A builder of assembly machines wants a small guided pneumatic slide that pushes, lifts and locates parts. We'd make 500 a year, in the 40 mm bore, 50 mm stroke class. It's a middle-priced product: it should run for years, but nobody will pay for precision-rail accuracy. We're a machining shop. We can pay for one or two simple outside tools, and one fitter builds everything with hand tools and a small press.

On 6 bar it must give 440 N of useful push either way. Fully out, in any attitude, it carries 17 kg at the tool face. It should do 200 mm/s with that and 500 mm/s with 2.5 kg, with the speed set on the slide. Free play mustn't let the tool roll more than half a degree. The air line can reach 9 bar; rate the barrel and its closures for 15. It works indoors at 5 to 50 °C on filtered air. Retracted, keep it within 300 mm long, 115 wide and 100 high with fittings, and 3 kg. Customers must be able to add end-position switches without opening it. The host machine does the guarding and holds lifted loads.

It bolts down on a 30 x 73 mm pattern, with 1/4 inch cap screws from above or 5/16-18 from below, and 10 mm keys. Sides need 1/4-20 holes at 30 x 36 round a 25 mm pilot, ends the same thread at 73 x 42. Air tube is 1/4 inch. Tools use four M6 at 20 x 26 and two 6 mm dowels 32 apart, centred on the push. A locating pin, 25.4 mm above the push line and 10.5 to one side, stands 14 mm out, enters a 3 mm hole by 5 mm and takes 630 N. On that side the customer's fixture needs 11 mm of depth over the outer 30 mm. At the back we need 30 mm of 1/4-20 thread that moves with the tool, for a trip flag. It'll get knocked, say 150 N.

---

**What the loads ask**

Three cases govern.
- Side load: 17 kg is 168 N at the tool face, fully out.
- Pin load: 630 N acts off the push line.
- Stopping: I take 1.3 kg of moving parts. With 2.5 kg at 500 mm/s the energy is ½ × 3.8 × 0.5² = 0.48 J. With 17 kg at 200 mm/s it is 0.37 J.

**1. One rod through both ends**

A single 16 mm rod would push with 754 N out and 633 N in at 6 bar, but gives the trip flag nothing to ride on at the back. Guide rods run out of the rear could carry it, but they would block the mounting screws in every position. So the piston rod passes through both ends. Each face has π/4 × (40² − 16²) = 1,056 mm², which gives 633 N both ways at 6 bar.

**2. Guides on the same lines as the mounting screws**

The 73 mm screw pattern is fixed. Guides outside it would make the body about 147 mm wide, and there is no room for them between the screws and the barrel. I put the guides on the screw lines, 73 mm apart. With the slide extended, 1/4 inch screws drop through 11.2 mm holes and the guide bores into counterbores below. The guide rods are cut so that their tails then stop 35 mm behind the front face, 0.4 mm short of the holes.

**3. Plain bronze bushes**

A 3/4 inch ball bush is 31.75 mm outside and would break into the 42 mm cap seat. A sintered bronze bush, 19.05 x 25.4 x 31.75, leaves 2.8 mm there.

- Taking no help from the piston rod, each guide rod carries 84 N, 115 mm ahead of its bush's middle, so 9.6 N m. Edge pressure is 84/(19 × 31.75) + 6 × 9,630/(19 × 31.75²) = 3.2 MPa.
- The pin's push acts 27.5 mm off the push line, so it can add 633 × 27.5/2 = 8.7 N m a rod, or 2.7 MPa, at standstill.
- Play of up to 0.08 mm lets the tool face droop by 0.08/31.75 × 115 = 0.3 mm. That is the price of plain bushes.

**4. One block for barrel, guides and base**

The body is 6063-T6, cut from an extruded profile that carries the switch track and corner rebates. 500 bodies use about 50 m a year, which justifies one die. The length is two 18 mm cap zones, a 14 mm piston and 50 mm of stroke: 100 mm. The barrel is honed and hard anodised. The thinnest wall under pressure is 2.8 mm, between cap seat and guide seat; at 15 bar its hoop stress is 1.5 × 42/(2 × 2.8) = 11 MPa.

**5. Caps that leave the end faces free**

Customers bolt to the ends, so the caps sit 2 mm below them, each between a shoulder and a DIN 472 circlip. At 15 bar a cap pushes with π/4 × (42² − 16²) × 1.5 = 1.8 kN. Each cap is 6061-T6, turned, and holds the rod bush, the seals and a bumper.

**6. Stopping without metal contact**

A TPU ring on each cap catches the piston. At an estimated 2.5 kN/mm it gives about 1 mm under 0.52 J and the 6 bar thrust. The cap's nose has 2 mm of room in the piston's recess. Air enters round the bumper, and four notches let it under the piston. The bumpers' give and the caps' play stretch the stroke to about 50.9 mm under steady thrust.

**7. A magnet under the wear band**

Seal, band and magnet side by side would need about 20 mm of piston. With the magnet beneath the PTFE band, 14 mm is enough. Switches go in the dovetail track, 6 mm of aluminium above the bore.

**8. Rods that can be tightened without marking them**

- The piston is clamped between two 303 stainless rods by an M10 x 1 thread. 12 N m gives about 12/(0.2 × 0.01) = 6 kN, against an estimated 3 kN as a bumper stops the load at 10 bar.
- The front rod's flats sit inside a keyed socket in the tool plate. The plate holds the rod while its M8 screw is turned, and the length under the seal stays round.
- Guide rods are bought chromed shafting with turned 303 heads. Each head has 16 mm flats in the 15.5 mm gap behind the plate; the shank is held by two pin holes in its tail.

**9. A tool plate with a step and a pin**

The plate is 6061-T6, 101.6 x 63.5 x 31.75 mm, stepped down to 19.05 over its outer 33 mm for the fixture. The guide screws seat 10.5 mm from the rear face, so the 8 mm heads end at 18.5 mm and one screw suits both sides. The hardened pin is pressed through the plate and two steel keys. It is 48.75 mm long and stands 14 mm out; a 2 inch pin would stand 16 mm out, 2 mm too far. The front key backs a push on its slot floor, the rear key a pull. Its tip's chamfered end face, 2.1 mm wide, sees 633/3.46 = 183 MPa.

**10. Air and the rear thread**

Two bought elbow controllers throttle the exhaust and take 1/4 inch tube. They are good for 10 bar, so the fitted slide is too. Second ports in the underside are plugged. There is no wiring. A 2 inch stud in the rear rod stands out 38 mm, with two jam nuts 3 mm apart for the flag.

**Making**
- Body: saw the profile, machine six sides, hone, hard anodise.
- Tool plate: mill from rear and front, tumble, black anodise.
- Caps, piston, rods, heads: turn; mill flats where needed.
- Guide shanks: work the ends only.
- Bumpers: injection mould; this is the second outside tool.
- Pin: turn, harden, grind. Keys: laser-cut, ream.
- Labels and track strip: cut from PET film and sheet.
- Bought: bushes, O-rings, magnet, wear band, circlips, screws, plugs, controllers, stud, nuts.

**Assembly**
1. Fit the plugs and track strip; press in the guide bushes on a sizing mandrel.
2. Build the rear cap, push it in and seat its circlip.
3. Build the piston on its rods with thread locker, grease it and feed it in from the front.
4. Fit the front cap and circlip.
5. Join heads to shanks at 15 N m and slide them in.
6. Lay the keys in the plate and press in the pin.
7. Turn the front rod's flats level, set the plate on the three rod ends, stroke by hand, retract, and tighten to 18 N m. The sockets' 0.2 mm of play lets the rods find their line.
8. Fit controllers, stud, nuts and labels.

For service, the rear cap slides off over the rod, stud and nuts once its circlip and the customer's flag are off; the front cap needs its circlip and the tool plate off.

**Check against the brief**

| Target | Verdict |
|---|---|
| 40 mm bore, 50 mm stroke | met; 50.9 under thrust |
| 440 N either way | without payload, to be tested: 633 N less friction. With 17 kg fully out, missed by calculation: the bushes alone may take 4 × 9,630/21.2 × 0.1 = 180 N, which leaves 13 N for three seals that need several times that. Before release the buyer must say whether it has to push 440 N while it holds 17 kg out level; if so, the bore must grow beyond 40 mm, and thinner guides on the same screw lines must make room for it, with their bushes then loaded above 3.2 MPa |
| 17 kg, fully out, for years | load met by calculation, 3.2 MPa in the guide bushes, or 5.9 with the pin's push, against about 10 for sliding sintered bronze; wear, and the share that the piston rod's bushes take, to be tested |
| 500 and 200 mm/s | set at the two needles and within the bumpers' 0.52 J; air flow and bumper life to be tested |
| Roll under 0.5° | met: 0.08/73 is 0.06° each way |
| 9 bar line | met, 10 bar |
| Barrel and closures, 15 bar | met by calculation: 11 MPa in the wall and 1,776/170 = 10 MPa on the circlip groove, where 6063-T6 yields at 170 or more; proof test to come |
| 5 to 50 °C | suits nitrile seals; to be tested |
| 300 x 115 x 100 mm | met: 265 x 104 x 90.5 with needles fully open |
| 3 kg | met by estimate, 2.6 kg; to be weighed |
| Switches added later | track and magnet are there; switching to be tested |
| Mounting, tube and tool patterns | met |
| Pin | tip met, 6.2 mm; reach met, 14 mm out; 630 N met at the tip, 183 MPa where hardened O1 bears over 1,000; its grip to be tested; its aim at a 3 mm hole to be tested: level and fully out, 0.3 mm of droop is more than the (3 − 2.7)/2 = 0.15 mm of free room, but within the (3 − 2.1)/2 = 0.45 mm that the tip's chamfer catches, so the hole has to lift the tool into line. If the tip jams or wears, the guides' play must come under 0.15 × 31.75/129 = 0.037 mm, or the buyer must agree to set the hole to the drooped tip |
| Fixture room | met, 12.7 x 33 mm |
| Rear thread | met, 38 mm with the nuts off |
| 150 N knock | the stud holds a single knock by calculation: 5.7 N m on a 4.8 mm root is about 525 MPa, below grade B7's 720; repeated knocks aren't shown, and even 30 mm of stud would see about 415 MPa, far above what a thread's notch stands without end, so its life in knocks must be tested and the stud changed within it; the rod's bush and piston joint to be tested |
| Two outside tools, one fitter | met, if the labels are cut on a printer's stock dies |
| Middle price | not costed; parts, tools and fitting time must be priced for 500 a year before release |

The model doesn't have the larger bore and thinner guides named above: it still has the 40 mm bore and the thicker guides.

Weak spots that stay open:
- The front switch belongs about 28 mm behind the front face, under the track strip, which must first be worked loose and slid out to the rear. The warning label goes with it, so it must move to the flat beside the track.
- The body thins to 1.55 mm between circlip groove and guide seat, outside the air seal, and to 0.8 mm at the edge of each side pilot; trial pressings of the guide bushes must show that both walls hold.
- The rods have no wipers, so dusty places will wear the seals; slides for such places need caps with wipers, which aren't drawn.
- The 15.5 mm gap behind the plate can still trap a finger; guarding stays with the host machine.

design.py (build123d, millimetres) builds the pieces and their assembly, and ends with product, the parts list, where each made piece names the folder of its shop programs. Its other words: bodies: what moves as one, the first standing still; joins: how the copies of a body hold; joints: a tree, each at 0 in the pose drawn; flexible: thin and springy; stops: copies that meet at the end of a range; order: each copy with the way it comes from, and how far; show: about six seconds of the product at work; stands: false if it is held, hung or bolted down; mounted: what a wall, door or bench holds; carries: the load of its use; yearly: how many are made in a year; spec: the ratings, loads, sizes and flows of such a product; drives: what moves each axis; tools: tool points with their payload. Part 1 of 2:

FILE: design.py
"""Guided double-rod pneumatic slide, 40 mm bore, 50 mm stroke, retracted."""

import math
from collections import namedtuple

from build123d import *


# Threads: major diameter, pitch, tap drill
Thread = namedtuple("Thread", "d pitch drill")
M5_FINE = Thread(5, 0.5, 4.5)
M6 = Thread(6, 1, 5)
M8 = Thread(8, 1.25, 6.8)
M10_FINE = Thread(10, 1, 9)
UNC_1_4 = Thread(6.35, 1.27, 5.1)  # 1/4-20 UNC
UNC_5_16 = Thread(7.94, 1.411, 6.6)  # 5/16-18 UNC
NPT_1_8 = Thread(10.24, 0.941, 8.7)  # 1/8-27 NPTF, drawn and tapped parallel
TAP_RUN = 2.5  # pitches of drilled hole under a blind thread
MOUTH = 0.35  # chamfer at the mouth of a tapped hole
DRILL_POINT = 140
LEAD = 0.5  # lead-in chamfer
EDGE = 0.3  # broken edge
SEAL_RAMP = 30  # angle of a lead-in that a seal passes

# Cylinder
BORE = 40  # H8, honed and hard anodised
STROKE = 50
ROD_D = 16
WORKING_BAR = 6
RATED_BAR = 15  # body, caps and seals
CONTROLLER_BAR = 10  # the speed controllers, and so the slide as it is fitted

# Body: x runs from its front face to the rear, about the bore's axis
BODY_L, BODY_W, BODY_H = 100, 104, 60
AXIS_Z = BODY_H / 2
REBATE_W, REBATE_H, REBATE_R = 5.5, 5, 2.5
PROFILE_R = 0.5  # corners of the extrusion
TRACK_MOUTH, TRACK_DEPTH, TRACK_LIP = 12.5, 4, 1  # dovetail for the end-position switches
TRACK_FLOOR = 16
GUIDE_Y = 36.5
GUIDE_WAY_D = 22  # clearance bore behind the guide bush
SEAT_D, SEAT_DEPTH = 42, 12.6  # counterbore for an end cap
SEAT_RAMP = 0.6  # radial width of the cap seal's lead-ins, at the mouth and behind the circlip groove
THROAT_D, THROAT_DEPTH, THROAT_R = 40.8, 16.3, 3  # keeps the piston seal off the passages' edges as it goes in
CLIP_EDGE, CLIP_GROOVE_D, CLIP_GROOVE_W = 3.8, 44.5, 1.85  # groove for a DIN 472 42 x 1.75 circlip
MOUNT_X, MOUNT_PITCH = 56, 30
ACCESS_D = 11.2  # passes the head of a 1/4 inch socket screw
MOUNT_WEB = 12  # metal under that head, which is tightened to 6 N m
MOUNT_THREAD_L = 10  # from below; it ends short of the head's seat
KEYWAY_W, KEYWAY_DEPTH = 10, 3  # crossed keyways in the underside
SIDE_X, SIDE_PITCH_Z = 44, 36
PILOT_D, PILOT_DEPTH = 25, 2
END_PITCH_Z = 42  # tapped holes in the end faces
BODY_THREAD_L = 11
PORT_X, PORT_Y = 15, 17
PORT_THREAD_L, PORT_DEPTH = 9, 11.5
PASSAGE_D, PASSAGE_OFF, PASSAGE_DEPTH = 3, 2, 22  # from each port's floor, off its centre, to its end of the bore
SPARE_X, SPARE_Y = 11, 20

CORNERS = ((-1, -1), (1, -1), (1, 1), (-1, 1))
MOUNT_HOLES = [(MOUNT_X + i * MOUNT_PITCH / 2, j * GUIDE_Y) for i, j in CORNERS]  # x, y
SIDE_HOLES = [(SIDE_X + i * MOUNT_PITCH / 2, j * SIDE_PITCH_Z / 2) for i, j in CORNERS]  # x, z
END_HOLES = [(i * GUIDE_Y, j * END_PITCH_Z / 2) for i, j in CORNERS]  # y, z
TOP_PORTS = [(PORT_X, PORT_Y), (BODY_L - PORT_X, PORT_Y)]  # x, y
TOP_PASSAGES = [(x, y - PASSAGE_OFF) for x, y in TOP_PORTS]
BOTTOM_PORTS = [(SPARE_X, -SPARE_Y), (BODY_L - SPARE_X, SPARE_Y)]  # plugged
BOTTOM_PASSAGES = [(x + way * PASSAGE_OFF, y + way * PASSAGE_OFF) for (x, y), way in zip(BOTTOM_PORTS, (1, -1))]

# Sintered bushes: bore as fitted, outside, length
# They are sold with the bore oversize too, and close to H7 on the stepped sizing mandrel that presses them in
GUIDE_BUSH = (19.05, 25.4, 31.75)  # 3/4 x 1 x 1-1/4 inch
GUIDE_BUSH_X = 1.5  # below the front face
GUIDE_SEAT_DEPTH = GUIDE_BUSH_X + GUIDE_BUSH[2]
ROD_BUSH = (ROD_D, 20, 10)
BUSH_CHAMFER, BUSH_OVERSIZE = 0.4, 0.045  # sold oversize, for a press fit in an H7 seat

# O-rings: bore, cord
PISTON_SEAL, CAP_SEAL, ROD_SEAL, CENTRE_SEAL = (34, 3), (38, 2), (ROD_D, 2.5), (11, 1.5)

# Piston: z from its front face
PISTON_D, PISTON_L, PISTON_LAND = 39.7, 14, 1.5  # only its wear band and its seal touch the barrel
RECESS_D, RECESS_DEPTH = 26, 2  # in both faces: the cap's nose enters as the bumper gives
HUB_L = PISTON_L - 2 * RECESS_DEPTH
PISTON_GROOVE_D, PISTON_GROOVE_W = 34.7, 3.9  # 12 % squeeze
BAND_D, BAND_T, BAND_W, BAND_SPLIT = 39.9, 1.5, 5.5, 1.5  # PTFE wear band, over the magnet
BAND_GROOVE_D, BAND_GROOVE_W = BAND_D - 2 * BAND_T, 5.6
BAND_GROOVE_Z = PISTON_L - PISTON_LAND - BAND_GROOVE_W
BAND_Z = BAND_GROOVE_Z + BAND_GROOVE_W / 2
CENTRE_GROOVE_D, CENTRE_GROOVE_W = 13.4, 2
MAGNET_D, MAGNET_BORE, MAGNET_W, MAGNET_SPLIT = 36.8, 30, 4, 0.5  # works the switches in the track
MAGNET_GROOVE_W = 4.1
MAGNET_GROOVE_Z = BAND_Z - MAGNET_GROOVE_W / 2
CENTRE_GROOVE_Z = (PISTON_L - CENTRE_GROOVE_W) / 2
CAP_ZONE = (BODY_L - STROKE - PISTON_L) / 2
PISTON_X = CAP_ZONE + STROKE

# End cap: z from its outer face
CAP_X = 2  # below the body's face
CAP_L = CAP_ZONE - CAP_X
CAP_D = 41.94
CAP_FLANGE_L = 6.85  # 0.2 of play to the circlip, which the air takes up
CAP_BOSS_D, CAP_NOSE_D, NOSE_LEAD = 26, 25, 0.8
NOSE_GROOVE_D, NOSE_GROOVE_W = 23.6, 2.2  # at the nose's root, for the bumper's bead
CAP_BOSS_L = SEAT_DEPTH - CAP_FLANGE_L - CAP_X
CAP_GROOVE_D, CAP_GROOVE_W = 38.8, 2.7
CAP_GROOVE_Z = CAP_BOSS_L + (CAP_FLANGE_L - CAP_GROOVE_W) / 2
CAP_BORE = 16.2
ROD_GROOVE_D, ROD_GROOVE_W, ROD_GROOVE_Z = 20.35, 3.2, 1.2  # 12 % squeeze
ROD_BUSH_Z = 5.6

# Bumper, polyurethane of 90 Shore A: z from the cap's flange
# It gives about 1 mm under the rated 0.52 J; under steady thrust, with the caps' play, the stroke is 50.9
BUMPER_D, BUMPER_BORE, BUMPER_L = 35, 26, CAP_ZONE - SEAT_DEPTH  # the air flows round it
BEAD_L, BUMPER_DRAFT = 2, 1
NOTCHES, NOTCH_W, NOTCH_DEPTH = 4, 3, 2  # let the air under the piston at its stop

# Circlip DIN 472 42 x 1.75
CLIP_T, CLIP_LUG, CLIP_B, CLIP_HOLE, CLIP_GAP = 1.75, 5.9, 4.1, 2.5, 7.1

# Tool plate: x from its rear face, about the piston rod's axis
GAP = 15.5  # from the body, retracted
PLATE_W, PLATE_H, PLATE_T = 101.6, 63.5, 31.75  # 4 x 2-1/2 x 1-1/4 inch
PLATE_BELOW = 25.4  # from the axis down to its lower edge
PLATE_TOP = PLATE_H - PLATE_BELOW
STEP_W, STEP_T = 33, 19.05
STEP_Y = PLATE_W / 2 - STEP_W
SOCKET_DEPTH, SOCKET_PLAY = 4.5, 0.2  # the rod ends sit in sockets, and find their line before they are tightened
ROD_SOCKET_DEPTH, ROD_SOCKET_R = 9, 3.5  # keyed to the front rod's flats: the plate holds the rod while its screw is turned
ROD_MOUTH_DEPTH = 2  # round, over the flats' run-outs
Screw = namedtuple("Screw", "thread length head_d head_h key clear counterbore seat")  # seat: from the plate's rear face
GUIDE_SCREW = Screw(M8, 16, 13, 8, 6, 9, 14.5, 10.5)  # ISO 4762
ROD_SCREW = GUIDE_SCREW._replace(length=25, seat=20)
TOOL_PITCH_Y, TOOL_PITCH_Z, TOOL_THREAD_L = 20, 26, 12  # M6 holes for tooling, about the line of thrust
TOOL_HOLES = [(i * TOOL_PITCH_Y / 2, j * TOOL_PITCH_Z / 2) for i, j in CORNERS]  # y, z
DOWEL_D, DOWEL_DEPTH, DOWEL_PITCH = 6, 8, 32  # H7, for two ISO 8734 dowels that locate the tool
DOWEL_DRILL, DOWEL_DRILL_DEPTH = DOWEL_D - 0.2, DOWEL_DEPTH + 2
DOWEL_HOLES = [(0, j * DOWEL_PITCH / 2) for j in (-1, 1)]  # y, z
HEAD_X, FRONT_ROD_X = -GAP - SOCKET_DEPTH, -GAP - ROD_SOCKET_DEPTH

# Tool pin, and the two steel keys that carry it in the plate
PIN_Y, PIN_Z = 10.5, 25.4
PIN_HOLE, PIN_D, PIN_L = 6, 6.025, 48.75  # ground to s6, pressed into H7 holes
PIN_TIP_D, PIN_TIP_L = 2.7, 6.2
PIN_TAIL = 3  # behind the plate
SLOT_W, SLOT_DEPTH = 12.5, 3
KEY_W = 11.9
KEY_H = PLATE_TOP - PIN_Z
KEY_CROWN, KEY_SLOPE = 6, 60

# Screwed joint of two rods: spigot, relief, M10 x 1 thread with locker
SPIGOT_HOLE, SPIGOT_D, SPIGOT_L = 11, 10.97, 3
SPIGOT_HOLE_L = 4
RELIEF_D, RELIEF_L = 8.5, 3
RELIEF_R = (M10_FINE.d - RELIEF_D) / 2  # both corners fully rounded, against fatigue
MALE_L = 13
FEMALE_L = 22

# Piston rods, from bright-drawn bar
ROD_RUN_D = 15.94
ROD_FLATS, REAR_FLATS_L = 13, 3  # they run out at 45 degrees, so that the rod seal passes uncut
FRONT_FLATS_L = ROD_SOCKET_DEPTH - ROD_MOUTH_DEPTH  # inside the plate
FRONT_ROD_L = PISTON_X + RECESS_DEPTH - FRONT_ROD_X
ROD_THREAD_L = 16  # for the plate screw and the stud
REAR_ROD_OUT = 65.5
REAR_ROD_L = RECESS_DEPTH + CAP_ZONE + REAR_ROD_OUT
REAR_SPIGOT_L = HUB_L + SPIGOT_L
REAR_ROD_TIP = REAR_ROD_L + REAR_SPIGOT_L + RELIEF_L + MALE_L

# Guide rods
HEAD_D, COLLAR_L, COLLAR_CHAMFER = 25, 10, 0.8
NECK_D, NECK_L, NECK_FLATS = 18.9, 11, 16
HEAD_L = COLLAR_L + NECK_L
HEAD_TIP = HEAD_L + SPIGOT_L + RELIEF_L + MALE_L
HEAD_THREAD_L = 12.5
HEAD_TURNS = (90, 20)  # near and far head, as tightened
SHANK_D = 19  # h6 shafting, sold hard chromed and ground: 0.05 to 0.08 of play in the fitted bush
SHANK_L = 84  # clears the mounting holes when extended
SPANNER_HOLE_D, SPANNER_HOLE_L, SPANNER_PITCH = 4.2, 6, 10  # in the tail: a 4 mm pin spanner holds the shank while its head is tightened
SPANNER_HOLES = [(i * SPANNER_PITCH / 2, 0, SHANK_L) for i in (-1, 1)]

# Stud and jam nuts, 1/4-20
STUD_L, STUD_OUT = 50.8, 38
NUT_FLATS, NUT_H = 11.11, 3.97  # ASME B18.2.2
NUT_PLACES = ((6, 23), (13, 0))  # from the rod's end, and turn; they stand apart and clamp nothing

# Port plug, 1/8-27 NPTF
PLUG_L, PLUG_KEY, PLUG_SOCKET, PLUG_SUNK = 6.35, 4.76, 3.5, 0.5

# Elbow speed controller, a bought unit: z from the port's face, the tube enters from +y
# Its check valve, needle seal, tube seal and grip ring are left undrawn
STEM_THREAD_L, STEM_D, STEM_WAIST_D, STEM_WAIST_L = 7, 10, 8, 6
ELBOW_BORE = 9.98
ELBOW_D, ELBOW_Z, ELBOW_H = 13.5, 1.5, 13.4
TUBE_Z = ELBOW_Z + ELBOW_H / 2
BRANCH_D, BRANCH_L = 13, 21.8
ELBOW_TURNS = (0, -7)  # front and rear elbow, as swivelled on their stems
TUBE_D, TUBE_STOP = 6.35, 8  # 1/4 inch tube
AIRWAY_D, CROSS_HOLE_D, ORIFICE_D = 4.6, 3, 3
ORIFICE_Z, ORIFICE_L = 2, 2
HEX_FLATS, HEX_H, HEX_TURN = 12, 2.8, 19
STEM_NECK_D, STEM_TOP, STEM_BORE_Z = 8, 18.5, 12
RELEASE_D, RELEASE_T, RELEASE_END = 12, 1.6, 24.6
SLEEVE_D, SLEEVE_L, BARB_D, BARB_L = 8.4, 6, 9.2, 1
SLEEVE_END = RELEASE_END - RELEASE_T - SLEEVE_L
LOCK_D, LOCK_H, LOCK_RIM, LOCK_DISH, LOCK_RIBS = 9.6, 3.8, 0.5, 0.8, 30
KNOB_D, KNOB_H, KNOB_TOP, KNOB_RIBS = 7.2, 4, 28.5, 14
KNURL_W, FLUTE_R = 0.4, 0.35
KNOB_DISH_D, KNOB_DISH, INDEX_W, INDEX_DEPTH = 5.4, 0.2, 0.6, 0.5  # the index notch counts the turns
KNOB_TURNS = (25, -85)  # front and rear index, as set
NEEDLE_D, NEEDLE_TIP_D, NEEDLE_TAPER_L = 3.6, 1.2, 3
NEEDLE_LIFT, NEEDLE_MORE = 2, 2  # open as drawn, and further to fully open
NEEDLE_TIP_Z = ORIFICE_Z + ORIFICE_L + NEEDLE_LIFT - NEEDLE_TAPER_L * (ORIFICE_D - NEEDLE_TIP_D) / (NEEDLE_D - NEEDLE_TIP_D)

# Filler strip in the switch track, which carries the warning label
STRIP, STRIP_T, STRIP_R = (63.5, 14), 1.5, 0.5  # its edges lie under the lips

# Labels, blank
LABEL_T, LABEL_R = 0.2, 1.5
TYPE_LABEL, WARNING_LABEL = (28, 19), (57.5, 8)
WARNING_X = 33.3

UP = (Align.CENTER, Align.CENTER, Align.MIN)
DOWN = (Align.CENTER, Align.CENTER, Align.MAX)


def point_length(d):
    return d / 2 / math.tan(math.radians(DRILL_POINT / 2))


def ramp_length(width):
    return width / math.tan(math.radians(SEAL_RAMP))


def drill_depth(thread, length):
    return math.ceil(length + TAP_RUN * thread.pitch)


def from_below(points):
    """Places (x, y) on the underside, as they lie when it is turned up."""
    return [(x, -y) for x, y in points]


def plain_hole(d, depth, lead=0.0, lead_depth=None):
    """A flat-bottomed hole down from each current location, with a lead-in."""
    Cylinder(d / 2, depth, align=DOWN, mode=Mode.SUBTRACT)
    if lead:
        Cone(d / 2, d / 2 + lead, lead_depth or lead, align=DOWN, mode=Mode.SUBTRACT)


def drilled_hole(d, depth, lead=0.0):
    """A hole down from each current location that ends in the drill's point."""
    plain_hole(d, depth, lead)
    with Locations((0, 0, -depth)):
        Cone(0, d / 2, point_length(d), align=DOWN, mode=Mode.SUBTRACT)


def tapped_hole(thread, length, lead=MOUTH):
    """A blind thread down from each current location, over its drilled hole."""
    plain_hole(thread.d, length, lead)
    drilled_hole(thread.drill, drill_depth(thread, length))


def ring_groove(inner_d, outer_d, z, width):
    with BuildSketch(Plane.XY.offset(z)) as ring:
        Circle(outer_d / 2)
        Circle(inner_d / 2, mode=Mode.SUBTRACT)
    extrude(ring.sketch, amount=width, mode=Mode.SUBTRACT)


def spanner_flats(d, across, z, length, ramp=False):
    """Two flats on a round of diameter d, up from z; with a ramp they lead in and run out at 45 degrees."""
    flat, rise = across / 2, (d - across) / 2 + 1
    start = [(flat, z + EDGE), (flat - EDGE, z)] if ramp else [(flat, z)]
    with BuildSketch(Plane.YZ) as cut:
        with BuildLine():
            Polyline(*start, (flat + rise, z), (flat + rise, z + length + (rise if ramp else 0)), (flat, z + length), close=True)
        make_face()
        mirror(about=Plane.YZ)
    extrude(cut.sketch, amount=d, both=True, mode=Mode.SUBTRACT)


def half_section(points):
    """The half section through (diameter, z) points, to be revolved about z."""
    with BuildSketch(Plane.XZ) as section:
        with BuildLine():
            Polyline([(d / 2, z) for d, z in points], close=True)
        make_face()
    return section.sketch


def male_end(z, spigot_l):
    """Spigot and M10 x 1 thread, rising from a shoulder at z: (diameter, z) points."""
    relief = z + spigot_l
    tip = relief + RELIEF_L + MALE_L
    flank = (M10_FINE.d - RELIEF_D) / 2
    return [(SPIGOT_D, z), (SPIGOT_D, relief - LEAD), (M10_FINE.d, relief), (M10_FINE.d, tip - flank), (RELIEF_D, tip), (0, tip)]


def thread_relief(z):
    """The round-cornered relief between spigot and thread, up from z."""
    with BuildSketch(Plane.XZ) as section:
        with Locations((RELIEF_D / 2 + RELIEF_R, z + RELIEF_L / 2)):
            SlotOverall(RELIEF_L, 2 * RELIEF_R, rotation=90)
    revolve(section.sketch, Axis.Z, mode=Mode.SUBTRACT)


def female_end():
    """Spigot hole and M10 x 1 thread, down from each current location."""
    plain_hole(SPIGOT_HOLE, SPIGOT_HOLE_L, EDGE)
    tapped_hole(M10_FINE, FEMALE_L, lead=0)


def body_outline(stock=0.0):
    """Corners (y, z, radius) of the profile; stock lies on the underside and the two sides, which are milled."""
    side, shoulder, top = BODY_W / 2 + stock, BODY_W / 2 - REBATE_W, BODY_H / 2
    ledge = top - REBATE_H
    half = [(shoulder, -top - stock, 0), (shoulder, -ledge, REBATE_R), (side, -ledge, 0), (side, ledge, 0),
            (shoulder, ledge, REBATE_R), (shoulder, top, PROFILE_R), (TRACK_MOUTH / 2, top, PROFILE_R),
            (TRACK_MOUTH / 2, top - TRACK_LIP, PROFILE_R), (TRACK_FLOOR / 2, top - TRACK_DEPTH, PROFILE_R)]
    return half + [(-y, z, r) for y, z, r in reversed(half)]


def make_body():
    front, rear = Plane((0, 0, 0), (0, 1, 0), (-1, 0, 0)), Plane((BODY_L, 0, 0), (0, 1, 0), (1, 0, 0))
    top, bottom = Plane.XY.offset(BODY_H / 2), Plane((0, 0, -BODY_H / 2), (1, 0, 0), (0, 0, -1))
    near, far = Plane.XZ.offset(BODY_W / 2), Plane((0, BODY_W / 2, 0), (1, 0, 0), (0, 1, 0))
    with BuildPart() as throat:
        Cylinder(THROAT_D / 2, THROAT_DEPTH + THROAT_R, align=DOWN)
        fillet(throat.edges().group_by(Axis.Z)[0], THROAT_R)
    with BuildPart() as body:
        with BuildSketch(Plane.YZ) as profile:
            corners = body_outline()
            with BuildLine():
                Polyline([(y, z) for y, z, _ in corners], close=True)
            make_face()
            for radius in (REBATE_R, PROFILE_R):
                fillet([v for v in profile.vertices() if any(r == radius and math.dist((v.X, v.Y), (y, z)) < 0.01 for y, z, r in corners)], radius)
            Circle(BORE / 2, mode=Mode.SUBTRACT)
            with GridLocations(2 * GUIDE_Y, 0, 2, 1):
                Circle(GUIDE_WAY_D / 2, mode=Mode.SUBTRACT)
        extrude(amount=BODY_L)

        # cap seats with throats and circlip grooves, and mounting holes, in both ends
        with Locations(front, rear):
            plain_hole(SEAT_D, SEAT_DEPTH, SEAT_RAMP, ramp_length(SEAT_RAMP))
            add(throat.part, mode=Mode.SUBTRACT)
            with Locations((0, 0, -CLIP_EDGE)):
                plain_hole(CLIP_GROOVE_D, CLIP_GROOVE_W)
            with Locations((0, 0, -CLIP_EDGE - CLIP_GROOVE_W)):
                Cone(SEAT_D / 2, SEAT_D / 2 + SEAT_RAMP, ramp_length(SEAT_RAMP), align=DOWN, mode=Mode.SUBTRACT)
            with Locations(*END_HOLES):
                tapped_hole(UNC_1_4, BODY_THREAD_L)
        with Locations(front):
            with GridLocations(2 * GUIDE_Y, 0, 2, 1):
                plain_hole(GUIDE_BUSH[1], GUIDE_SEAT_DEPTH, EDGE)

        # mounting holes: with the slide extended, the screws drop through the guide bores into counterbores
        with Locations(top):
            with Locations(*MOUNT_HOLES):
                plain_hole(ACCESS_D, BODY_H - MOUNT_WEB)
        with Locations(bottom):
            with Locations(*MOUNT_HOLES):
                plain_hole(UNC_5_16.d, MOUNT_THREAD_L, MOUTH)
                plain_hole(UNC_5_16.drill, MOUNT_WEB)
            with Locations((BODY_L / 2, 0)):
                Box(BODY_L, KEYWAY_W, KEYWAY_DEPTH, align=DOWN, mode=Mode.SUBTRACT)
            with Locations((MOUNT_X, 0)):
                Box(KEYWAY_W, BODY_W, KEYWAY_DEPTH, align=DOWN, mode=Mode.SUBTRACT)

        # pilot pocket and mounting holes in each side
        with Locations(near, far):
            with Locations((SIDE_X, 0)):
                plain_hole(PILOT_D, PILOT_DEPTH)
            with Locations(*SIDE_HOLES):
                tapped_hole(UNC_1_4, BODY_THREAD_L)

        # ports, each with its passage toward the bore
        for face, ports, passages in ((top, TOP_PORTS, TOP_PASSAGES), (bottom, from_below(BOTTOM_PORTS), from_below(BOTTOM_PASSAGES))):
            with Locations(face):
                with Locations(*ports):
                    plain_hole(NPT_1_8.d, PORT_THREAD_L, MOUTH)
                    plain_hole(NPT_1_8.drill, PORT_DEPTH)
                with Locations(*passages):
                    drilled_hole(PASSAGE_D, PASSAGE_DEPTH)
    return body.part


def make_tool_plate():
    rear, face = Plane.YZ, Plane((-PLATE_T, 0, 0), (0, 1, 0), (-1, 0, 0))
    with BuildPart() as plate:
        with BuildSketch(Plane.XY.offset(-PLATE_BELOW)):
            Rectangle(PLATE_T, PLATE_W, align=(Align.MAX, Align.CENTER))
            with Locations((-STEP_T, STEP_Y)):
                Rectangle(PLATE_T, STEP_W, align=(Align.MAX, Align.MIN), mode=Mode.SUBTRACT)
        extrude(amount=PLATE_H)

        # a socket, a clearance hole and a counterbore for each rod
        guide, rod = (HEAD_D, SOCKET_DEPTH, GUIDE_SCREW), (ROD_D, ROD_MOUTH_DEPTH, ROD_SCREW)
        for y, (d, depth, screw) in ((-GUIDE_Y, guide), (0, rod), (GUIDE_Y, guide)):
            with Locations(rear):
                with Locations((y, 0)):
                    plain_hole(d + SOCKET_PLAY, depth, EDGE)
                    plain_hole(screw.clear, PLATE_T)
                    with Locations((0, 0, -screw.seat)):
                        plain_hole(screw.counterbore, PLATE_T)
        with BuildSketch(rear):
            RectangleRounded(ROD_D + SOCKET_PLAY, ROD_FLATS + SOCKET_PLAY, ROD_SOCKET_R)
        extrude(amount=-ROD_SOCKET_DEPTH, mode=Mode.SUBTRACT)

        # screws and dowels of the tooling
        with Locations(face):
            with Locations(*TOOL_HOLES):
                tapped_hole(M6, TOOL_THREAD_L)
            with Locations(*DOWEL_HOLES):
                plain_hole(DOWEL_D, DOWEL_DEPTH, EDGE)
                drilled_hole(DOWEL_DRILL, DOWEL_DRILL_DEPTH)

        # key slots in both faces, and the pin's hole between them
        with BuildSketch(rear, rear.offset(SLOT_DEPTH - PLATE_T)):
            with Locations((PIN_Y, PIN_Z + KEY_H)):
                SlotCenterToCenter(2 * KEY_H, SLOT_W, rotation=90)
        extrude(amount=-SLOT_DEPTH, mode=Mode.SUBTRACT)
        with Locations(rear.offset(-SLOT_DEPTH)):
            with Locations((PIN_Y, PIN_Z)):
                plain_hole(PIN_HOLE, PLATE_T, EDGE)
    return plate.part


def key_outline():
    """Straight corners of the key, from one end of its round foot to the other."""
    shoulder = KEY_H - (KEY_W - KEY_CROWN) / 2 * math.tan(math.radians(KEY_SLOPE))
    return [(-KEY_W / 2, 0), (-KEY_W / 2, shoulder), (-KEY_CROWN / 2, KEY_H), (KEY_CROWN / 2, KEY_H), (KEY_W / 2, shoulder), (KEY_W / 2, 0)]


def make_pin_key():
    with BuildPart() as key:
        with BuildSketch():
            with BuildLine():
                corners = key_outline()
                Polyline(corners)
                ThreePointArc(corners[-1], (0, -KEY_W / 2), corners[0])
            make_face()
        extrude(amount=SLOT_DEPTH)
        with Locations((0, 0, SLOT_DEPTH)):
            plain_hole(PIN_HOLE, SLOT_DEPTH, EDGE)
    return key.part


def make_tool_pin():
    shoulder = PIN_L - PIN_TIP_L
    with BuildPart() as pin:
        revolve(half_section([(0, 0), (PIN_D, 0), (PIN_D, shoulder), (PIN_TIP_D, shoulder), (PIN_TIP_D, PIN_L), (0, PIN_L)]), Axis.Z)
        fillet(pin.edges().filter_by(GeomType.CIRCLE).group_by(Axis.Z)[1].sort_by(SortBy.RADIUS)[0], LEAD)
        chamfer(pin.edges().filter_by(GeomType.CIRCLE).group_by(SortBy.RADIUS)[-1], LEAD)
        chamfer(pin.edges().group_by(Axis.Z)[-1], EDGE)
    return pin.part


def make_piston():
    with BuildPart() as piston:
        Cylinder(PISTON_D / 2, PISTON_L, align=UP)
        chamfer(piston.edges().filter_by(GeomType.CIRCLE), EDGE)
        with Locations(Plane.YX, Plane.XY.offset(PISTON_L)):
            plain_hole(RECESS_D, RECESS_DEPTH, EDGE)
            with Locations((0, 0, -RECESS_DEPTH)):
                plain_hole(SPIGOT_HOLE, HUB_L, EDGE)
        ring_groove(PISTON_GROOVE_D, BORE, PISTON_LAND, PISTON_GROOVE_W)
        ring_groove(BAND_GROOVE_D, BORE, BAND_GROOVE_Z, BAND_GROOVE_W)
        ring_groove(MAGNET_BORE, BORE, MAGNET_GROOVE_Z, MAGNET_GROOVE_W)
        with Locations((0, 0, CENTRE_GROOVE_Z)):
            Cylinder(CENTRE_GROOVE_D / 2, CENTRE_GROOVE_W, align=UP, mode=Mode.SUBTRACT)
    return piston.part


def make_end_cap():
    shoulder = CAP_BOSS_L + CAP_FLANGE_L
    with BuildPart() as cap:
        revolve(half_section([(CAP_BORE, 0), (CAP_BOSS_D, 0), (CAP_BOSS_D, CAP_BOSS_L), (CAP_D, CAP_BOSS_L), (CAP_D, shoulder),
                              (CAP_NOSE_D, shoulder), (CAP_NOSE_D, CAP_L - NOSE_LEAD), (CAP_NOSE_D - 2 * NOSE_LEAD, CAP_L),
                              (ROD_BUSH[1], CAP_L), (ROD_BUSH[1], ROD_BUSH_Z), (CAP_BORE, ROD_BUSH_Z)]), Axis.Z)
        rims = cap.edges().filter_by(GeomType.CIRCLE)
        chamfer(rims.group_by(SortBy.RADIUS)[-1] + rims.group_by(Axis.Z)[0] + rims.group_by(Axis.Z)[-1].sort_by(SortBy.RADIUS)[:1], EDGE)
        ring_groove(NOSE_GROOVE_D, SEAT_D, shoulder, NOSE_GROOVE_W)
        ring_groove(CAP_GROOVE_D, SEAT_D, CAP_GROOVE_Z, CAP_GROOVE_W)
        with Locations((0, 0, ROD_GROOVE_Z)):
            Cylinder(ROD_GROOVE_D / 2, ROD_GROOVE_W, align=UP, mode=Mode.SUBTRACT)
    return cap.part


def make_bumper():
    taper = 2 * math.tan(math.radians(BUMPER_DRAFT))
    with BuildPart() as bumper:
        revolve(half_section([(NOSE_GROOVE_D, 0), (BUMPER_D, 0), (BUMPER_D - taper * BUMPER_L, BUMPER_L), (BUMPER_BORE, BUMPER_L),
                              (BUMPER_BORE - taper * (BUMPER_L - BEAD_L), BEAD_L), (NOSE_GROOVE_D + taper * BEAD_L, BEAD_L)]), Axis.Z)
        with BuildSketch(Plane.XY.offset(BUMPER_L)):
            with PolarLocations(BUMPER_D / 2, NOTCHES, 180 / NOTCHES):
                Rectangle(BUMPER_D / 2, NOTCH_W)
        extrude(amount=-NOTCH_DEPTH, taper=BUMPER_DRAFT, mode=Mode.SUBTRACT)
    return bumper.part


def rod_tip():
    """The outer end of a piston rod, at z = 0, with the lead-in for its seal: (diameter, z) points."""
    return [(0, 0), (ROD_RUN_D - 2 * LEAD, 0), (ROD_RUN_D, ramp_length(LEAD))]


def make_front_rod():
    with BuildPart() as rod:
        revolve(half_section([*rod_tip(), (ROD_RUN_D, FRONT_ROD_L), (0, FRONT_ROD_L)]), Axis.Z)
        chamfer(rod.edges().group_by(Axis.Z)[-1], EDGE)
        spanner_flats(ROD_D, ROD_FLATS, 0, FRONT_FLATS_L, ramp=True)
        with Locations(Plane.YX):
            tapped_hole(ROD_SCREW.thread, ROD_THREAD_L)
        with Locations((0, 0, FRONT_ROD_L)):
            female_end()
    return rod.part


def make_rear_rod():
    with BuildPart() as rod:
        revolve(half_section([*rod_tip(), (ROD_RUN_D, REAR_ROD_L - EDGE), (ROD_RUN_D - 2 * EDGE, REAR_ROD_L),
                              *male_end(REAR_ROD_L, REAR_SPIGOT_L)]), Axis.Z)
        thread_relief(REAR_ROD_L + REAR_SPIGOT_L)
        spanner_flats(ROD_D, ROD_FLATS, 0, REAR_FLATS_L, ramp=True)
        with Locations(Plane.YX):
            tapped_hole(UNC_1_4, ROD_THREAD_L)
    return rod.part


def make_guide_head():
    with BuildPart() as head:
        revolve(half_section([(0, 0), (HEAD_D - 2 * EDGE, 0), (HEAD_D, EDGE), (HEAD_D, COLLAR_L - COLLAR_CHAMFER),
                              (HEAD_D - 2 * COLLAR_CHAMFER, COLLAR_L), (NECK_D, COLLAR_L), (NECK_D, HEAD_L - EDGE),
                              (NECK_D - 2 * EDGE, HEAD_L), *male_end(HEAD_L, SPIGOT_L)]), Axis.Z)
        thread_relief(HEAD_L + SPIGOT_L)
        spanner_flats(NECK_D, NECK_FLATS, COLLAR_L, NECK_L)
        with Locations(Plane.YX):
            tapped_hole(GUIDE_SCREW.thread, HEAD_THREAD_L)
    return head.part


def make_guide_shank():
    with BuildPart() as shank:
        Cylinder(SHANK_D / 2, SHANK_L, align=UP)
        chamfer(shank.edges().group_by(Axis.Z)[0], EDGE)
        chamfer(shank.edges().group_by(Axis.Z)[-1], COLLAR_CHAMFER)
        with Locations(Plane.YX):
            female_end()
        with Locations(*SPANNER_HOLES):
            drilled_hole(SPANNER_HOLE_D, SPANNER_HOLE_L, EDGE)
    return shank.part


def label(size, thickness=LABEL_T, corner=LABEL_R):
    with BuildPart() as film:
        with BuildSketch():
            RectangleRounded(*size, corner)
        extrude(amount=thickness)
    return film.part


def make_track_strip():
    return label(STRIP, STRIP_T, STRIP_R)


def make_type_label():
    return label(TYPE_LABEL)


def make_warning_label():
    return label(WARNING_LABEL)


# Bought parts

def make_bush(bore, outside, length):
    with BuildPart() as bush:
        Cylinder((outside + BUSH_OVERSIZE) / 2, length, align=UP)
        Cylinder(bore / 2, length, align=UP, mode=Mode.SUBTRACT)
        chamfer(bush.edges().filter_by(GeomType.CIRCLE), BUSH_CHAMFER)
    return bush.part


def make_o_ring(bore, cord):
    with BuildPart() as ring:
        Torus((bore + cord) / 2, cord / 2)
    return ring.part


def split_ring(outside, bore, width, split):
    with BuildPart() as ring:
        with BuildSketch():
            Circle(outside / 2)
            Circle(bore / 2, mode=Mode.SUBTRACT)
            Rectangle(split, outside, align=(Align.CENTER, Align.MAX), mode=Mode.SUBTRACT)
        extrude(amount=width)
    return ring.part


def make_magnet():
    return split_ring(MAGNET_D, MAGNET_BORE, MAGNET_W, MAGNET_SPLIT)


def make_wear_band():
    return split_ring(BAND_D, BAND_GROOVE_D, BAND_W, BAND_SPLIT)


def make_circlip():
    outer = CLIP_GROOVE_D / 2
    reach, across = outer - CLIP_LUG + CLIP_HOLE, CLIP_GAP / 2 + CLIP_HOLE
    turn = math.asin(across / reach)
    with BuildPart() as ring:
        with BuildSketch() as flat:
            Circle(outer + CLIP_B)
            with Locations((0, -0.2 * CLIP_B)):
                Circle(outer - 0.8 * CLIP_B, mode=Mode.SUBTRACT)  # the ring thins toward its lugs
            with Locations(Location((0, 0, 0), (0, 0, math.degrees(turn)))):
                with Locations((-CLIP_GAP / 4, -outer)):
                    Rectangle(2 * CLIP_HOLE + CLIP_GAP / 2, 2 * CLIP_LUG)
            mirror(about=Plane.YZ)
            Circle(outer, mode=Mode.INTERSECT)
            Rectangle(CLIP_GAP, 2 * outer, align=(Align.CENTER, Align.MAX), mode=Mode.SUBTRACT)
            fillet(flat.vertices(), 0.2 * CLIP_B)
            with Locations(*[(side * across, -reach * math.cos(turn)) for side in (-1, 1)]):
                Circle(CLIP_HOLE / 2, mode=Mode.SUBTRACT)  # for the pliers
        extrude(amount=CLIP_T)
    return ring.part


def make_socket_screw(size):
    with BuildPart() as screw:
        Cylinder(size.head_d / 2, size.head_h, align=UP)
        Cylinder(size.thread.d / 2, size.length, align=DOWN)
        chamfer(screw.edges().group_by(Axis.Z)[0], 0.6)
        chamfer(screw.edges().group_by(Axis.Z)[-1], size.head_h / 10)
        with BuildSketch(Plane.XY.offset(size.head_h)):
            RegularPolygon(size.key / 2, 6, major_radius=False)
        extrude(amount=-0.55 * size.head_h, mode=Mode.SUBTRACT)
    return screw.part


def make_port_plug():
    with BuildPart() as plug:
        Cylinder(NPT_1_8.d / 2, PLUG_L, align=DOWN)
        chamfer(plug.edges().filter_by(GeomType.CIRCLE), LEAD)
        with BuildSketch():
            RegularPolygon(PLUG_KEY / 2, 6, major_radius=False)
        extrude(amount=-PLUG_SOCKET, mode=Mode.SUBTRACT)
    return plug.part


def make_stud():
    with BuildPart() as stud:
        Cylinder(UNC_1_4.d / 2, STUD_L, align=DOWN)
        chamfer(stud.edges().filter_by(GeomType.CIRCLE), UNC_1_4.pitch / 2)
    return stud.part


def hexagon(flats, z, height):
    """A hexagon with its corners turned off at 30 degrees on both faces."""
    face_d, turned_d = 0.95 * flats, 1.2 * flats
    drop = (turned_d - face_d) / 2 * math.tan(math.radians(30))
    with BuildPart(mode=Mode.PRIVATE) as part:
        with BuildSketch(Plane.XY.offset(z)):
            RegularPolygon(flats / 2, 6, major_radius=False, rotation=30)
        extrude(amount=height)
        revolve(half_section([(0, z), (face_d, z), (turned_d, z + drop), (turned_d, z + height - drop), (face_d, z + height), (0, z + height)]),
                Axis.Z, mode=Mode.INTERSECT)
    return part.part


def make_jam_nut():
    with BuildPart() as nut:
        add(hexagon(NUT_FLATS, 0, NUT_H))
        Hole(UNC_1_4.d / 2)
    return nut.part


def make_controller_stem():
    hex_z, waist = ELBOW_Z + ELBOW_H, TUBE_Z - STEM_WAIST_L / 2
    with BuildPart() as stem:
        revolve(half_section([(AIRWAY_D, -STEM_THREAD_L), (NPT_1_8.d - 2 * LEAD, -STEM_THREAD_L), (NPT_1_8.d, LEAD - STEM_THREAD_L),
                              (NPT_1_8.d, LEAD), (HEX_FLATS, LEAD), (HEX_FLATS, ELBOW_Z), (STEM_D, ELBOW_Z), (STEM_D, hex_z),
                              (STEM_NECK_D, hex_z), (STEM_NECK_D, STEM_TOP), (AIRWAY_D, STEM_TOP)]), Axis.Z)
        add(hexagon(HEX_FLATS, hex_z, HEX_H), rotation=(0, 0, HEX_TURN))
        ring_groove(STEM_WAIST_D, ELBOW_D, waist, STEM_WAIST_L)
        with Locations((0, 0, STEM_TOP)):
            plain_hole(M5_FINE.d, STEM_TOP - STEM_BORE_Z)
        with Locations((0, 0, TUBE_Z)):
            Cylinder(CROSS_HOLE_D / 2, STEM_D, rotation=(90, 0, 0), mode=Mode.SUBTRACT)
        with BuildSketch(Plane.XY.offset(ORIFICE_Z)):  # the needle's seat
            Circle(STEM_WAIST_D / 2)
            Circle(ORIFICE_D / 2, mode=Mode.SUBTRACT)
        extrude(amount=ORIFICE_L)
    return stem.part


def make_controller_elbow():
    mouth = Plane((0, BRANCH_L, TUBE_Z), (1, 0, 0), (0, 1, 0))
    with BuildPart() as elbow:
        with Locations(mouth):
            Cylinder(BRANCH_D / 2, BRANCH_L, align=DOWN)
        chamfer(elbow.edges().group_by(Axis.Y)[-1], LEAD)
        with Locations((0, 0, ELBOW_Z)):
            Cylinder(ELBOW_D / 2, ELBOW_H, align=UP)
            Cylinder(ELBOW_BORE / 2, ELBOW_H, align=UP, mode=Mode.SUBTRACT)
        with Locations(mouth):
            plain_hole(SLEEVE_D, SLEEVE_L)
            plain_hole(TUBE_D, BRANCH_L - TUBE_STOP)
            plain_hole(AIRWAY_D, BRANCH_L)
            with Locations((0, 0, SLEEVE_END + BARB_L - BRANCH_L)):
                plain_hole(BARB_D, SLEEVE_END + BARB_L + SLEEVE_L - BRANCH_L)
    return elbow.part


def make_controller_collar():
    with BuildPart() as collar:
        with Locations(Plane((0, RELEASE_END, TUBE_Z), (1, 0, 0), (0, 1, 0))):
            Cylinder(RELEASE_D / 2, RELEASE_T, align=DOWN)
            fillet(collar.edges().filter_by(GeomType.CIRCLE), EDGE)
            Cylinder(SLEEVE_D / 2, RELEASE_T + SLEEVE_L, align=DOWN)
            with Locations((0, 0, -RELEASE_T - SLEEVE_L)):
                Cone(SLEEVE_D / 2, BARB_D / 2, BARB_L, align=UP)
            plain_hole(TUBE_D, RELEASE_T + SLEEVE_L, EDGE)
    return collar.part


def make_controller_lock_nut():
    with BuildPart() as nut:
        with BuildSketch(Plane.XY.offset(STEM_TOP)):
            Circle(LOCK_D / 2)
            with PolarLocations(LOCK_D / 2, LOCK_RIBS):
                Rectangle(KNURL_W, KNURL_W, rotation=45, mode=Mode.SUBTRACT)  # straight knurl
        extrude(amount=LOCK_H - LOCK_DISH)
        with Locations((0, 0, STEM_TOP + LOCK_H)):
            Cylinder(LOCK_D / 2 - EDGE, LOCK_DISH, align=DOWN)
            plain_hole(LOCK_D - 2 * (EDGE + LOCK_RIM), LOCK_DISH)
            plain_hole(M5_FINE.d, LOCK_H)
    return nut.part


def make_controller_needle():
    foot, shank = KNOB_TOP - KNOB_H, STEM_BORE_Z + NEEDLE_LIFT + LEAD
    with BuildPart() as needle:
        revolve(half_section([(0, NEEDLE_TIP_Z), (NEEDLE_TIP_D, NEEDLE_TIP_Z), (NEEDLE_D, NEEDLE_TIP_Z + NEEDLE_TAPER_L),
                              (CROSS_HOLE_D, NEEDLE_TIP_Z + NEEDLE_TAPER_L), (CROSS_HOLE_D, shank), (M5_FINE.d, shank), (M5_FINE.d, foot),
                              (KNOB_D, foot), (KNOB_D, KNOB_TOP - LEAD), (KNOB_D - 2 * LEAD, KNOB_TOP), (0, KNOB_TOP)]), Axis.Z)
        with BuildSketch(Plane.XY.offset(foot)):
            with PolarLocations(KNOB_D / 2, KNOB_RIBS):
                Circle(FLUTE_R)
        extrude(amount=KNOB_H, mode=Mode.SUBTRACT)
        with Locations((0, 0, KNOB_TOP)):
            plain_hole(KNOB_DISH_D, KNOB_DISH)
            with Locations((KNOB_D / 2, 0)):
                Box(KNOB_D - 2 * INDEX_W, INDEX_W, INDEX_DEPTH, align=DOWN, mode=Mode.SUBTRACT)
    return needle.part


def rearward(x, y=0.0, z=0.0, turn=0.0):
    """On a line along the bore, z of the piece toward the rear, its y upward before the turn."""
    return Plane((x, y, AXIS_Z + z), (0, 1, 0), (1, 0, 0)).location * Rot(0, 0, turn)


def forward(x, y=0.0, z=0.0):
    """The same, with z of the piece toward the plate."""
    return Plane((x, y, AXIS_Z + z), (0, -1, 0), (-1, 0, 0)).location


def both_ends(depth):
    """At that depth in the front and the rear end of the bore, z inward."""
    return [rearward(depth), forward(BODY_L - depth)]

GUIDES = (-GUIDE_Y, GUIDE_Y)
CONTROLLERS = [Location((x, y, BODY_H)) for x, y in TOP_PORTS]
ELBOWS = [place * Rot(0, 0, turn) for place, turn in zip(CONTROLLERS, ELBOW_TURNS)]
ROD_TAIL_X = BODY_L + REAR_ROD_OUT
PLATE_FACE_X = -GAP - PLATE_T

if __name__ == "__main__":
    end_cap, bumper, circlip, pin_key = make_end_cap(), make_bumper(), make_circlip(), make_pin_key()
    guide_head, guide_shank, guide_screw = make_guide_head(), make_guide_shank(), make_socket_screw(GUIDE_SCREW)
    guide_bush, rod_bush = make_bush(*GUIDE_BUSH), make_bush(*ROD_BUSH)
    cap_seal, rod_seal = make_o_ring(*CAP_SEAL), make_o_ring(*ROD_SEAL)
    port_plug, jam_nut = make_port_plug(), make_jam_nut()
    stem, elbow, collar = make_controller_stem(), make_controller_elbow(), make_controller_collar()
    lock_nut, needle = make_controller_lock_nut(), make_controller_needle()
    assembly = Compound(children=[
        Location((0, 0, AXIS_Z)) * make_body(),  # Body-1
        *[rearward(GUIDE_BUSH_X, y) * guide_bush for y in GUIDES],  # Guide bush
        *[place * end_cap for place in both_ends(CAP_X)],  # End cap
        *[place * bumper for place in both_ends(SEAT_DEPTH)],  # Bumper
        *[place * rod_bush for place in both_ends(CAP_X + ROD_BUSH_Z)],  # Rod bush
        *[place * rod_seal for place in both_ends(CAP_X + ROD_GROOVE_Z + ROD_GROOVE_W / 2)],  # Rod seal
        *[place * cap_seal for place in both_ends(CAP_X + CAP_GROOVE_Z + CAP_GROOVE_W / 2)],  # Cap seal
        *[place * circlip for place in both_ends(CLIP_EDGE)],  # Circlip
        *[Location((x, y, PLUG_SUNK), (180, 0, 0)) * port_plug for x, y in BOTTOM_PORTS],  # Port plug
        *[place * stem for place in CONTROLLERS],  # Controller stem
        *[place * elbow for place in ELBOWS],  # Controller elbow
        *[place * collar for place in ELBOWS],  # Controller collar
        *[place * lock_nut for place in CONTROLLERS],  # Controller lock nut
        *[place * Rot(0, 0, turn) * needle for place, turn in zip(CONTROLLERS, KNOB_TURNS)],  # Controller needle
        Location((BODY_L / 2, PORT_Y, BODY_H)) * make_type_label(),  # Type label-1
        Location((WARNING_X, 0, BODY_H - TRACK_DEPTH)) * make_track_strip(),  # Track strip-1
        Location((WARNING_X, 0, BODY_H - TRACK_DEPTH + STRIP_T)) * make_warning_label(),  # Warning label-1
        rearward(PISTON_X) * make_piston(),  # Piston-1
        rearward(PISTON_X + PISTON_LAND + PISTON_GROOVE_W / 2) * make_o_ring(*PISTON_SEAL),  # Piston seal-1
        rearward(PISTON_X + PISTON_L / 2) * make_o_ring(*CENTRE_SEAL),  # Centre seal-1
        rearward(PISTON_X + BAND_Z - MAGNET_W / 2) * make_magnet(),  # Magnet-1
        rearward(PISTON_X + BAND_Z - BAND_W / 2, turn=90) * make_wear_band(),  # Wear band-1
        rearward(FRONT_ROD_X) * make_front_rod(),  # Front rod-1
        forward(ROD_TAIL_X) * make_rear_rod(),  # Rear rod-1
        *[rearward(HEAD_X, y, turn=turn) * guide_head for y, turn in zip(GUIDES, HEAD_TURNS)],  # Guide head
        *[rearward(HEAD_X + HEAD_L, y) * guide_shank for y in GUIDES],  # Guide shank
        Location((-GAP, 0, AXIS_Z)) * make_tool_plate(),  # Tool plate-1
        forward(-GAP - ROD_SCREW.seat) * make_socket_screw(ROD_SCREW),  # Rod screw-1
        *[forward(-GAP - GUIDE_SCREW.seat, y) * guide_screw for y in GUIDES],  # Guide screw
        *[rearward(x, PIN_Y, PIN_Z) * pin_key for x in (PLATE_FACE_X, -GAP - SLOT_DEPTH)],  # Pin key
        forward(-GAP + PIN_TAIL, PIN_Y, PIN_Z) * make_tool_pin(),  # Tool pin-1
        rearward(ROD_TAIL_X + STUD_OUT) * make_stud(),  # Stud-1
        *[rearward(ROD_TAIL_X + x, turn=turn) * jam_nut for x, turn in NUT_PLACES],  # Jam nut
    ])


def thread_entry(thread, male, start, end):
    return {"male": male, "d": thread.d, "pitch": thread.pitch, "from": [0, 0, start], "to": [0, 0, end]}


def copies(*names):
    return [f"{name}-{n}" for name in names for n in (1, 2)]


def o_ring_entry(size):
    return {"bought": f"ORING {size[0]}x{size[1]}", "material": "rubber NBR", "finish": "black rubber"}


def cap_steps(n, way):
    """Cap n with its bush, bumper and greased seals, built aside; way points out of the bore."""
    return [{"put": [f"End cap-{n}"]},
            {"put": [f"Rod bush-{n}"], "from": [-way, 0, 0], "travel": 15},
            {"put": [f"Bumper-{n}"], "from": [-way, 0, 0], "travel": 8},
            {"put": [f"Rod seal-{n}"], "from": [way, 0, 0], "travel": 8},
            {"put": [f"Cap seal-{n}"], "from": [way, 0, 0], "travel": 12}]


CONTROLLER = f"elbow speed controller 1/8 NPT, 1/4 inch tube, meter-out, with lock nut, {CONTROLLER_BAR} bar"
CONTROLLER_PARTS = ("stem", "elbow", "collar", "lock nut", "needle")
FRONT, REAR, ABOVE, BELOW = [-1, 0, 0], [1, 0, 0], [0, 0, 1], [0, 0, -1]
PISTON_AREA = math.pi / 4 * (BORE ** 2 - ROD_D ** 2)
THRUST, PEAK_THRUST = round(PISTON_AREA * WORKING_BAR / 10), round(PISTON_AREA * CONTROLLER_BAR / 10)
SIDE_LOAD = 168  # N on the extended plate
STOP_LOAD = 3000  # N, as a bumper stops the payload at 10 bar
HAND_LOAD = 150  # N across the stud's end
PIN_TIP_X, STUD_TIP_X = -GAP + PIN_TAIL - PIN_L, ROD_TAIL_X + STUD_OUT
NEEDLE_SHUT, NEEDLE_OPEN = -360 * NEEDLE_LIFT / M5_FINE.pitch, 360 * NEEDLE_MORE / M5_FINE.pitch
LOCK_FREE = 360 * (KNOB_TOP - KNOB_H - STEM_TOP - LOCK_H + LOCK_DISH) / M5_FINE.pitch
ENDS = ((1, "front"), (2, "rear"))


def throttle_joints(n, end):
    """The needle turns in the stem once its lock nut is backed off; the nut jams it against the stem."""
    screw = {"type": "screw", "pitch": M5_FINE.pitch, "at": [*TOP_PORTS[n - 1], BODY_H + STEM_TOP], "axis": ABOVE,
             "holds_by": [f"Controller lock nut-{n}", f"Controller stem-{n}"]}
    return [{"name": f"{end} throttle", "on": "frame", "moves": f"{end} needle", "range": [NEEDLE_SHUT, NEEDLE_OPEN], "after": {f"{end} lock": LOCK_FREE}, **screw},
            {"name": f"{end} lock", "on": f"{end} needle", "moves": f"{end} lock nut", "range": [0, LOCK_FREE], **screw}]


def air_way(n, end):
    """From the tube's socket, past the needle, to the space round the bumper."""
    # Shut holds for the exhaust only: the check valve still lets air in
    socket = (ELBOWS[n - 1] * Pos(0, BRANCH_L, TUBE_Z)).position
    return {"of": "air", "bar": WORKING_BAR, "in": list(socket), "out": [TOP_PORTS[n - 1][0], 0, AXIS_Z + (BUMPER_D + BORE) / 4],
            "open": {f"{end} throttle": NEEDLE_OPEN}, "shut": {f"{end} lock": LOCK_FREE, f"{end} throttle": NEEDLE_SHUT}}


product = {
    "name": "Guided double-rod pneumatic slide, 40 x 50",
    "yearly": 500,
    "pieces": {
        "Body": {"folder": "body", "material": "aluminium 6063-T6", "finish": "satin anodised aluminium"},
        "Tool plate": {"folder": "tool_plate", "material": "aluminium 6061-T6", "finish": "black anodised"},
        "End cap": {"folder": "end_cap", "material": "aluminium 6061-T6", "finish": "satin anodised aluminium"},
        "Piston": {"folder": "piston", "material": "aluminium 6061-T6", "finish": "aluminium"},
        "Bumper": {"folder": "bumper", "material": "TPU", "finish": "#d9a441 plastic"},
        "Front rod": {"folder": "front_rod", "material": "stainless steel 303", "finish": "polished stainless steel",
                      "threads": [thread_entry(M10_FINE, False, FRONT_ROD_L - SPIGOT_HOLE_L, FRONT_ROD_L - FEMALE_L), thread_entry(ROD_SCREW.thread, False, 0, ROD_THREAD_L)]},
        "Rear rod": {"folder": "rear_rod", "material": "stainless steel 303", "finish": "polished stainless steel",
                     "threads": [thread_entry(M10_FINE, True, REAR_ROD_TIP - MALE_L, REAR_ROD_TIP), thread_entry(UNC_1_4, False, 0, ROD_THREAD_L)]},
        "Guide head": {"folder": "guide_head", "material": "stainless steel 303", "finish": "stainless steel",
                       "threads": [thread_entry(M10_FINE, True, HEAD_TIP - MALE_L, HEAD_TIP), thread_entry(M8, False, 0, HEAD_THREAD_L)]},
        "Guide shank": {"folder": "guide_shank", "material": "hardened shaft steel", "finish": "chrome",
                        "threads": [thread_entry(M10_FINE, False, SPIGOT_HOLE_L, FEMALE_L)]},
        "Tool pin": {"folder": "tool_pin", "material": "tool steel O1", "finish": "blackened steel"},
        "Pin key": {"folder": "pin_key", "material": "alloy steel 42CrMo4", "finish": "blackened steel"},
        "Type label": {"folder": "type_label", "material": "PET", "finish": "white plastic"},
        "Track strip": {"folder": "track_strip", "material": "PET", "finish": "#d9d3b0 plastic"},
        "Warning label": {"folder": "warning_label", "material": "PET", "finish": "#f5e31e plastic"},
        "Guide bush": {"bought": "sintered bronze bush 19.05 x 25.4 x 31.75", "material": "sintered bronze SINT-A50, oil-soaked", "finish": "bronze", "grams": 46},
        "Rod bush": {"bought": "sintered bronze bush 16 x 20 x 10", "material": "sintered bronze SINT-A50, oil-soaked", "finish": "bronze", "grams": 7.3},
        "Piston seal": o_ring_entry(PISTON_SEAL),
        "Cap seal": o_ring_entry(CAP_SEAL),
        "Rod seal": o_ring_entry(ROD_SEAL),
        "Centre seal": o_ring_entry(CENTRE_SEAL),
        "Magnet": {"bought": "split piston magnet ring 36.8 x 30 x 4, rubber-bonded ferrite, anisotropic, axial, Br 0.24 T",
                   "material": "rubber NBR, ferrite-filled", "finish": "dark brown rubber", "grams": 5.1},
        "Wear band": {"bought": "split piston guide ring 40 x 37 x 5.5, carbon-filled PTFE", "material": "PTFE", "finish": "dark grey plastic", "grams": 2.1, "flexible": True},
        "Circlip": {"bought": "bore circlip DIN 472 42 x 1.75, groove 44.5 x 1.85", "material": "spring steel", "finish": "blackened spring steel", "grams": 5.4,
                    "flexible": True},
        "Rod screw": {"bought": "ISO4762 M8x25", "finish": "blackened steel"},
        "Guide screw": {"bought": "ISO4762 M8x16", "finish": "blackened steel"},
        "Port plug": {"bought": "flush taper screw plug 1/8-27 NPTF, steel, hexagon socket 3/16 inch", "material": "mild steel S235", "finish": "blackened steel", "grams": 3.3,
                      "threads": [thread_entry(NPT_1_8, True, 0, -PLUG_L)]},
        "Stud": {"bought": "threaded stud 1/4-20 UNC x 2 inch, ASTM A193 B7, zinc plated", "material": "alloy steel 42CrMo4", "finish": "zinc steel", "grams": 10,
                 "threads": [thread_entry(UNC_1_4, True, 0, -STUD_L)]},
        "Jam nut": {"bought": "hexagon jam nut 1/4-20 UNC, ASME B18.2.2", "material": "mild steel S235", "finish": "zinc steel", "grams": 2.3,
                    "threads": [thread_entry(UNC_1_4, False, 0, NUT_H)]},
        "Controller stem": {"bought": CONTROLLER, "material": "brass", "finish": "nickel", "grams": 10,
                            "threads": [thread_entry(NPT_1_8, True, 0, -STEM_THREAD_L), thread_entry(M5_FINE, False, STEM_BORE_Z, STEM_TOP)]},
        "Controller elbow": {"bought": CONTROLLER, "material": "PBT", "finish": "#c9c6ad plastic", "grams": 3.5},
        "Controller collar": {"bought": CONTROLLER, "material": "acetal (POM)", "finish": "#f0501a plastic", "grams": 0.3},
        "Controller lock nut": {"bought": CONTROLLER, "material": "brass", "finish": "nickel", "grams": 1.2,
                                "threads": [thread_entry(M5_FINE, False, STEM_TOP, STEM_TOP + LOCK_H - LOCK_DISH)]},
        "Controller needle": {"bought": CONTROLLER, "material": "brass", "finish": "nickel", "grams": 3,
                              "threads": [thread_entry(M5_FINE, True, STEM_BORE_Z + NEEDLE_LIFT + LEAD, KNOB_TOP - KNOB_H)]},
    },
    "bodies": {
        "frame": ["Body-1"],
        "carriage": ["Piston-1", "Piston seal-1", "Centre seal-1", "Magnet-1", "Wear band-1", "Front rod-1", "Rear rod-1", "Tool plate-1", "Rod screw-1",
                     "Tool pin-1", "Stud-1", *copies("Guide head", "Guide shank", "Guide screw", "Pin key", "Jam nut")],
        "front needle": ["Controller needle-1"],
        "rear needle": ["Controller needle-2"],
        "front lock nut": ["Controller lock nut-1"],
        "rear lock nut": ["Controller lock nut-2"],
    },
    "joins": [
        *[[f"Guide bush-{n}", "Body-1", "press"] for n in (1, 2)],
        *[[f"Rod bush-{n}", f"End cap-{n}", "press"] for n in (1, 2)],
        *[[f"Bumper-{n}", f"End cap-{n}", "snap"] for n in (1, 2)],
        *[["Tool pin-1", other, "press"] for other in ("Tool plate-1", *copies("Pin key"))],
        *[[f"Controller elbow-{n}", f"Controller stem-{n}", "press"] for n, _ in ENDS],  # it swivels by hand on O-rings
        ["Rear rod-1", "Front rod-1", "glue"],
        *[[f"Guide head-{n}", f"Guide shank-{n}", "glue"] for n in (1, 2)],
        ["Stud-1", "Rear rod-1", "glue"],
        # Medium thread locker, which a key or spanner undoes
        ["Rod screw-1", "Front rod-1", "glue"],
        *[[f"Guide screw-{n}", f"Guide head-{n}", "glue"] for n in (1, 2)],
        *[[nut, "Stud-1", "glue"] for nut in copies("Jam nut")],
        # Taper threads with sealant, which unscrew
        *[[fitting, "Body-1", "glue"] for fitting in copies("Controller stem", "Port plug")],
        # Self-adhesive film
        ["Type label-1", "Body-1", "glue"],
        ["Track strip-1", "Body-1", "glue"],
        ["Warning label-1", "Track strip-1", "glue"],
    ],
    "joints": [
        {"name": "slide", "type": "slide", "on": "frame", "moves": "carriage", "at": [BODY_L / 2, 0, AXIS_Z], "axis": FRONT, "range": [0, STROKE]},
        *[joint for n, end in ENDS for joint in throttle_joints(n, end)],
    ],
    "stops": [
        {"joint": "slide", "at": 0, "between": ["Piston-1", "Bumper-2"]},
        {"joint": "slide", "at": STROKE, "between": ["Piston-1", "Bumper-1"]},
        *[{"joint": f"{end} throttle", "at": NEEDLE_SHUT, "between": [f"Controller needle-{n}", f"Controller stem-{n}"]} for n, end in ENDS],
    ],
    # Supply: filtered air at 6 bar through two 1/4 inch tubes from the host machine's five-port valve; its dump valve vents the slide.
    # The rear port drives the plate out, the front port draws it in; each controller throttles its exhaust. There are no electrics.
    # There is no brake: pilot check valves for a lifted load, and guards for the plate and the rear rod, belong to the host machine.
    # The peak is the thrust at the controllers' 10 bar.
    # The bumpers are rated 0.52 J: the full speed holds to 2.8 kg of payload, and with 17 kg the throttles are set to 240 mm/s.
    "drives": [{"joint": "slide", "by": ["Body-1", "Piston-1"], "rated": THRUST, "peak": PEAK_THRUST, "speed": 500}],
    "tools": [{"on": "Tool plate-1", "at": [PLATE_FACE_X, 0, AXIS_Z], "payload_kg": 17}],
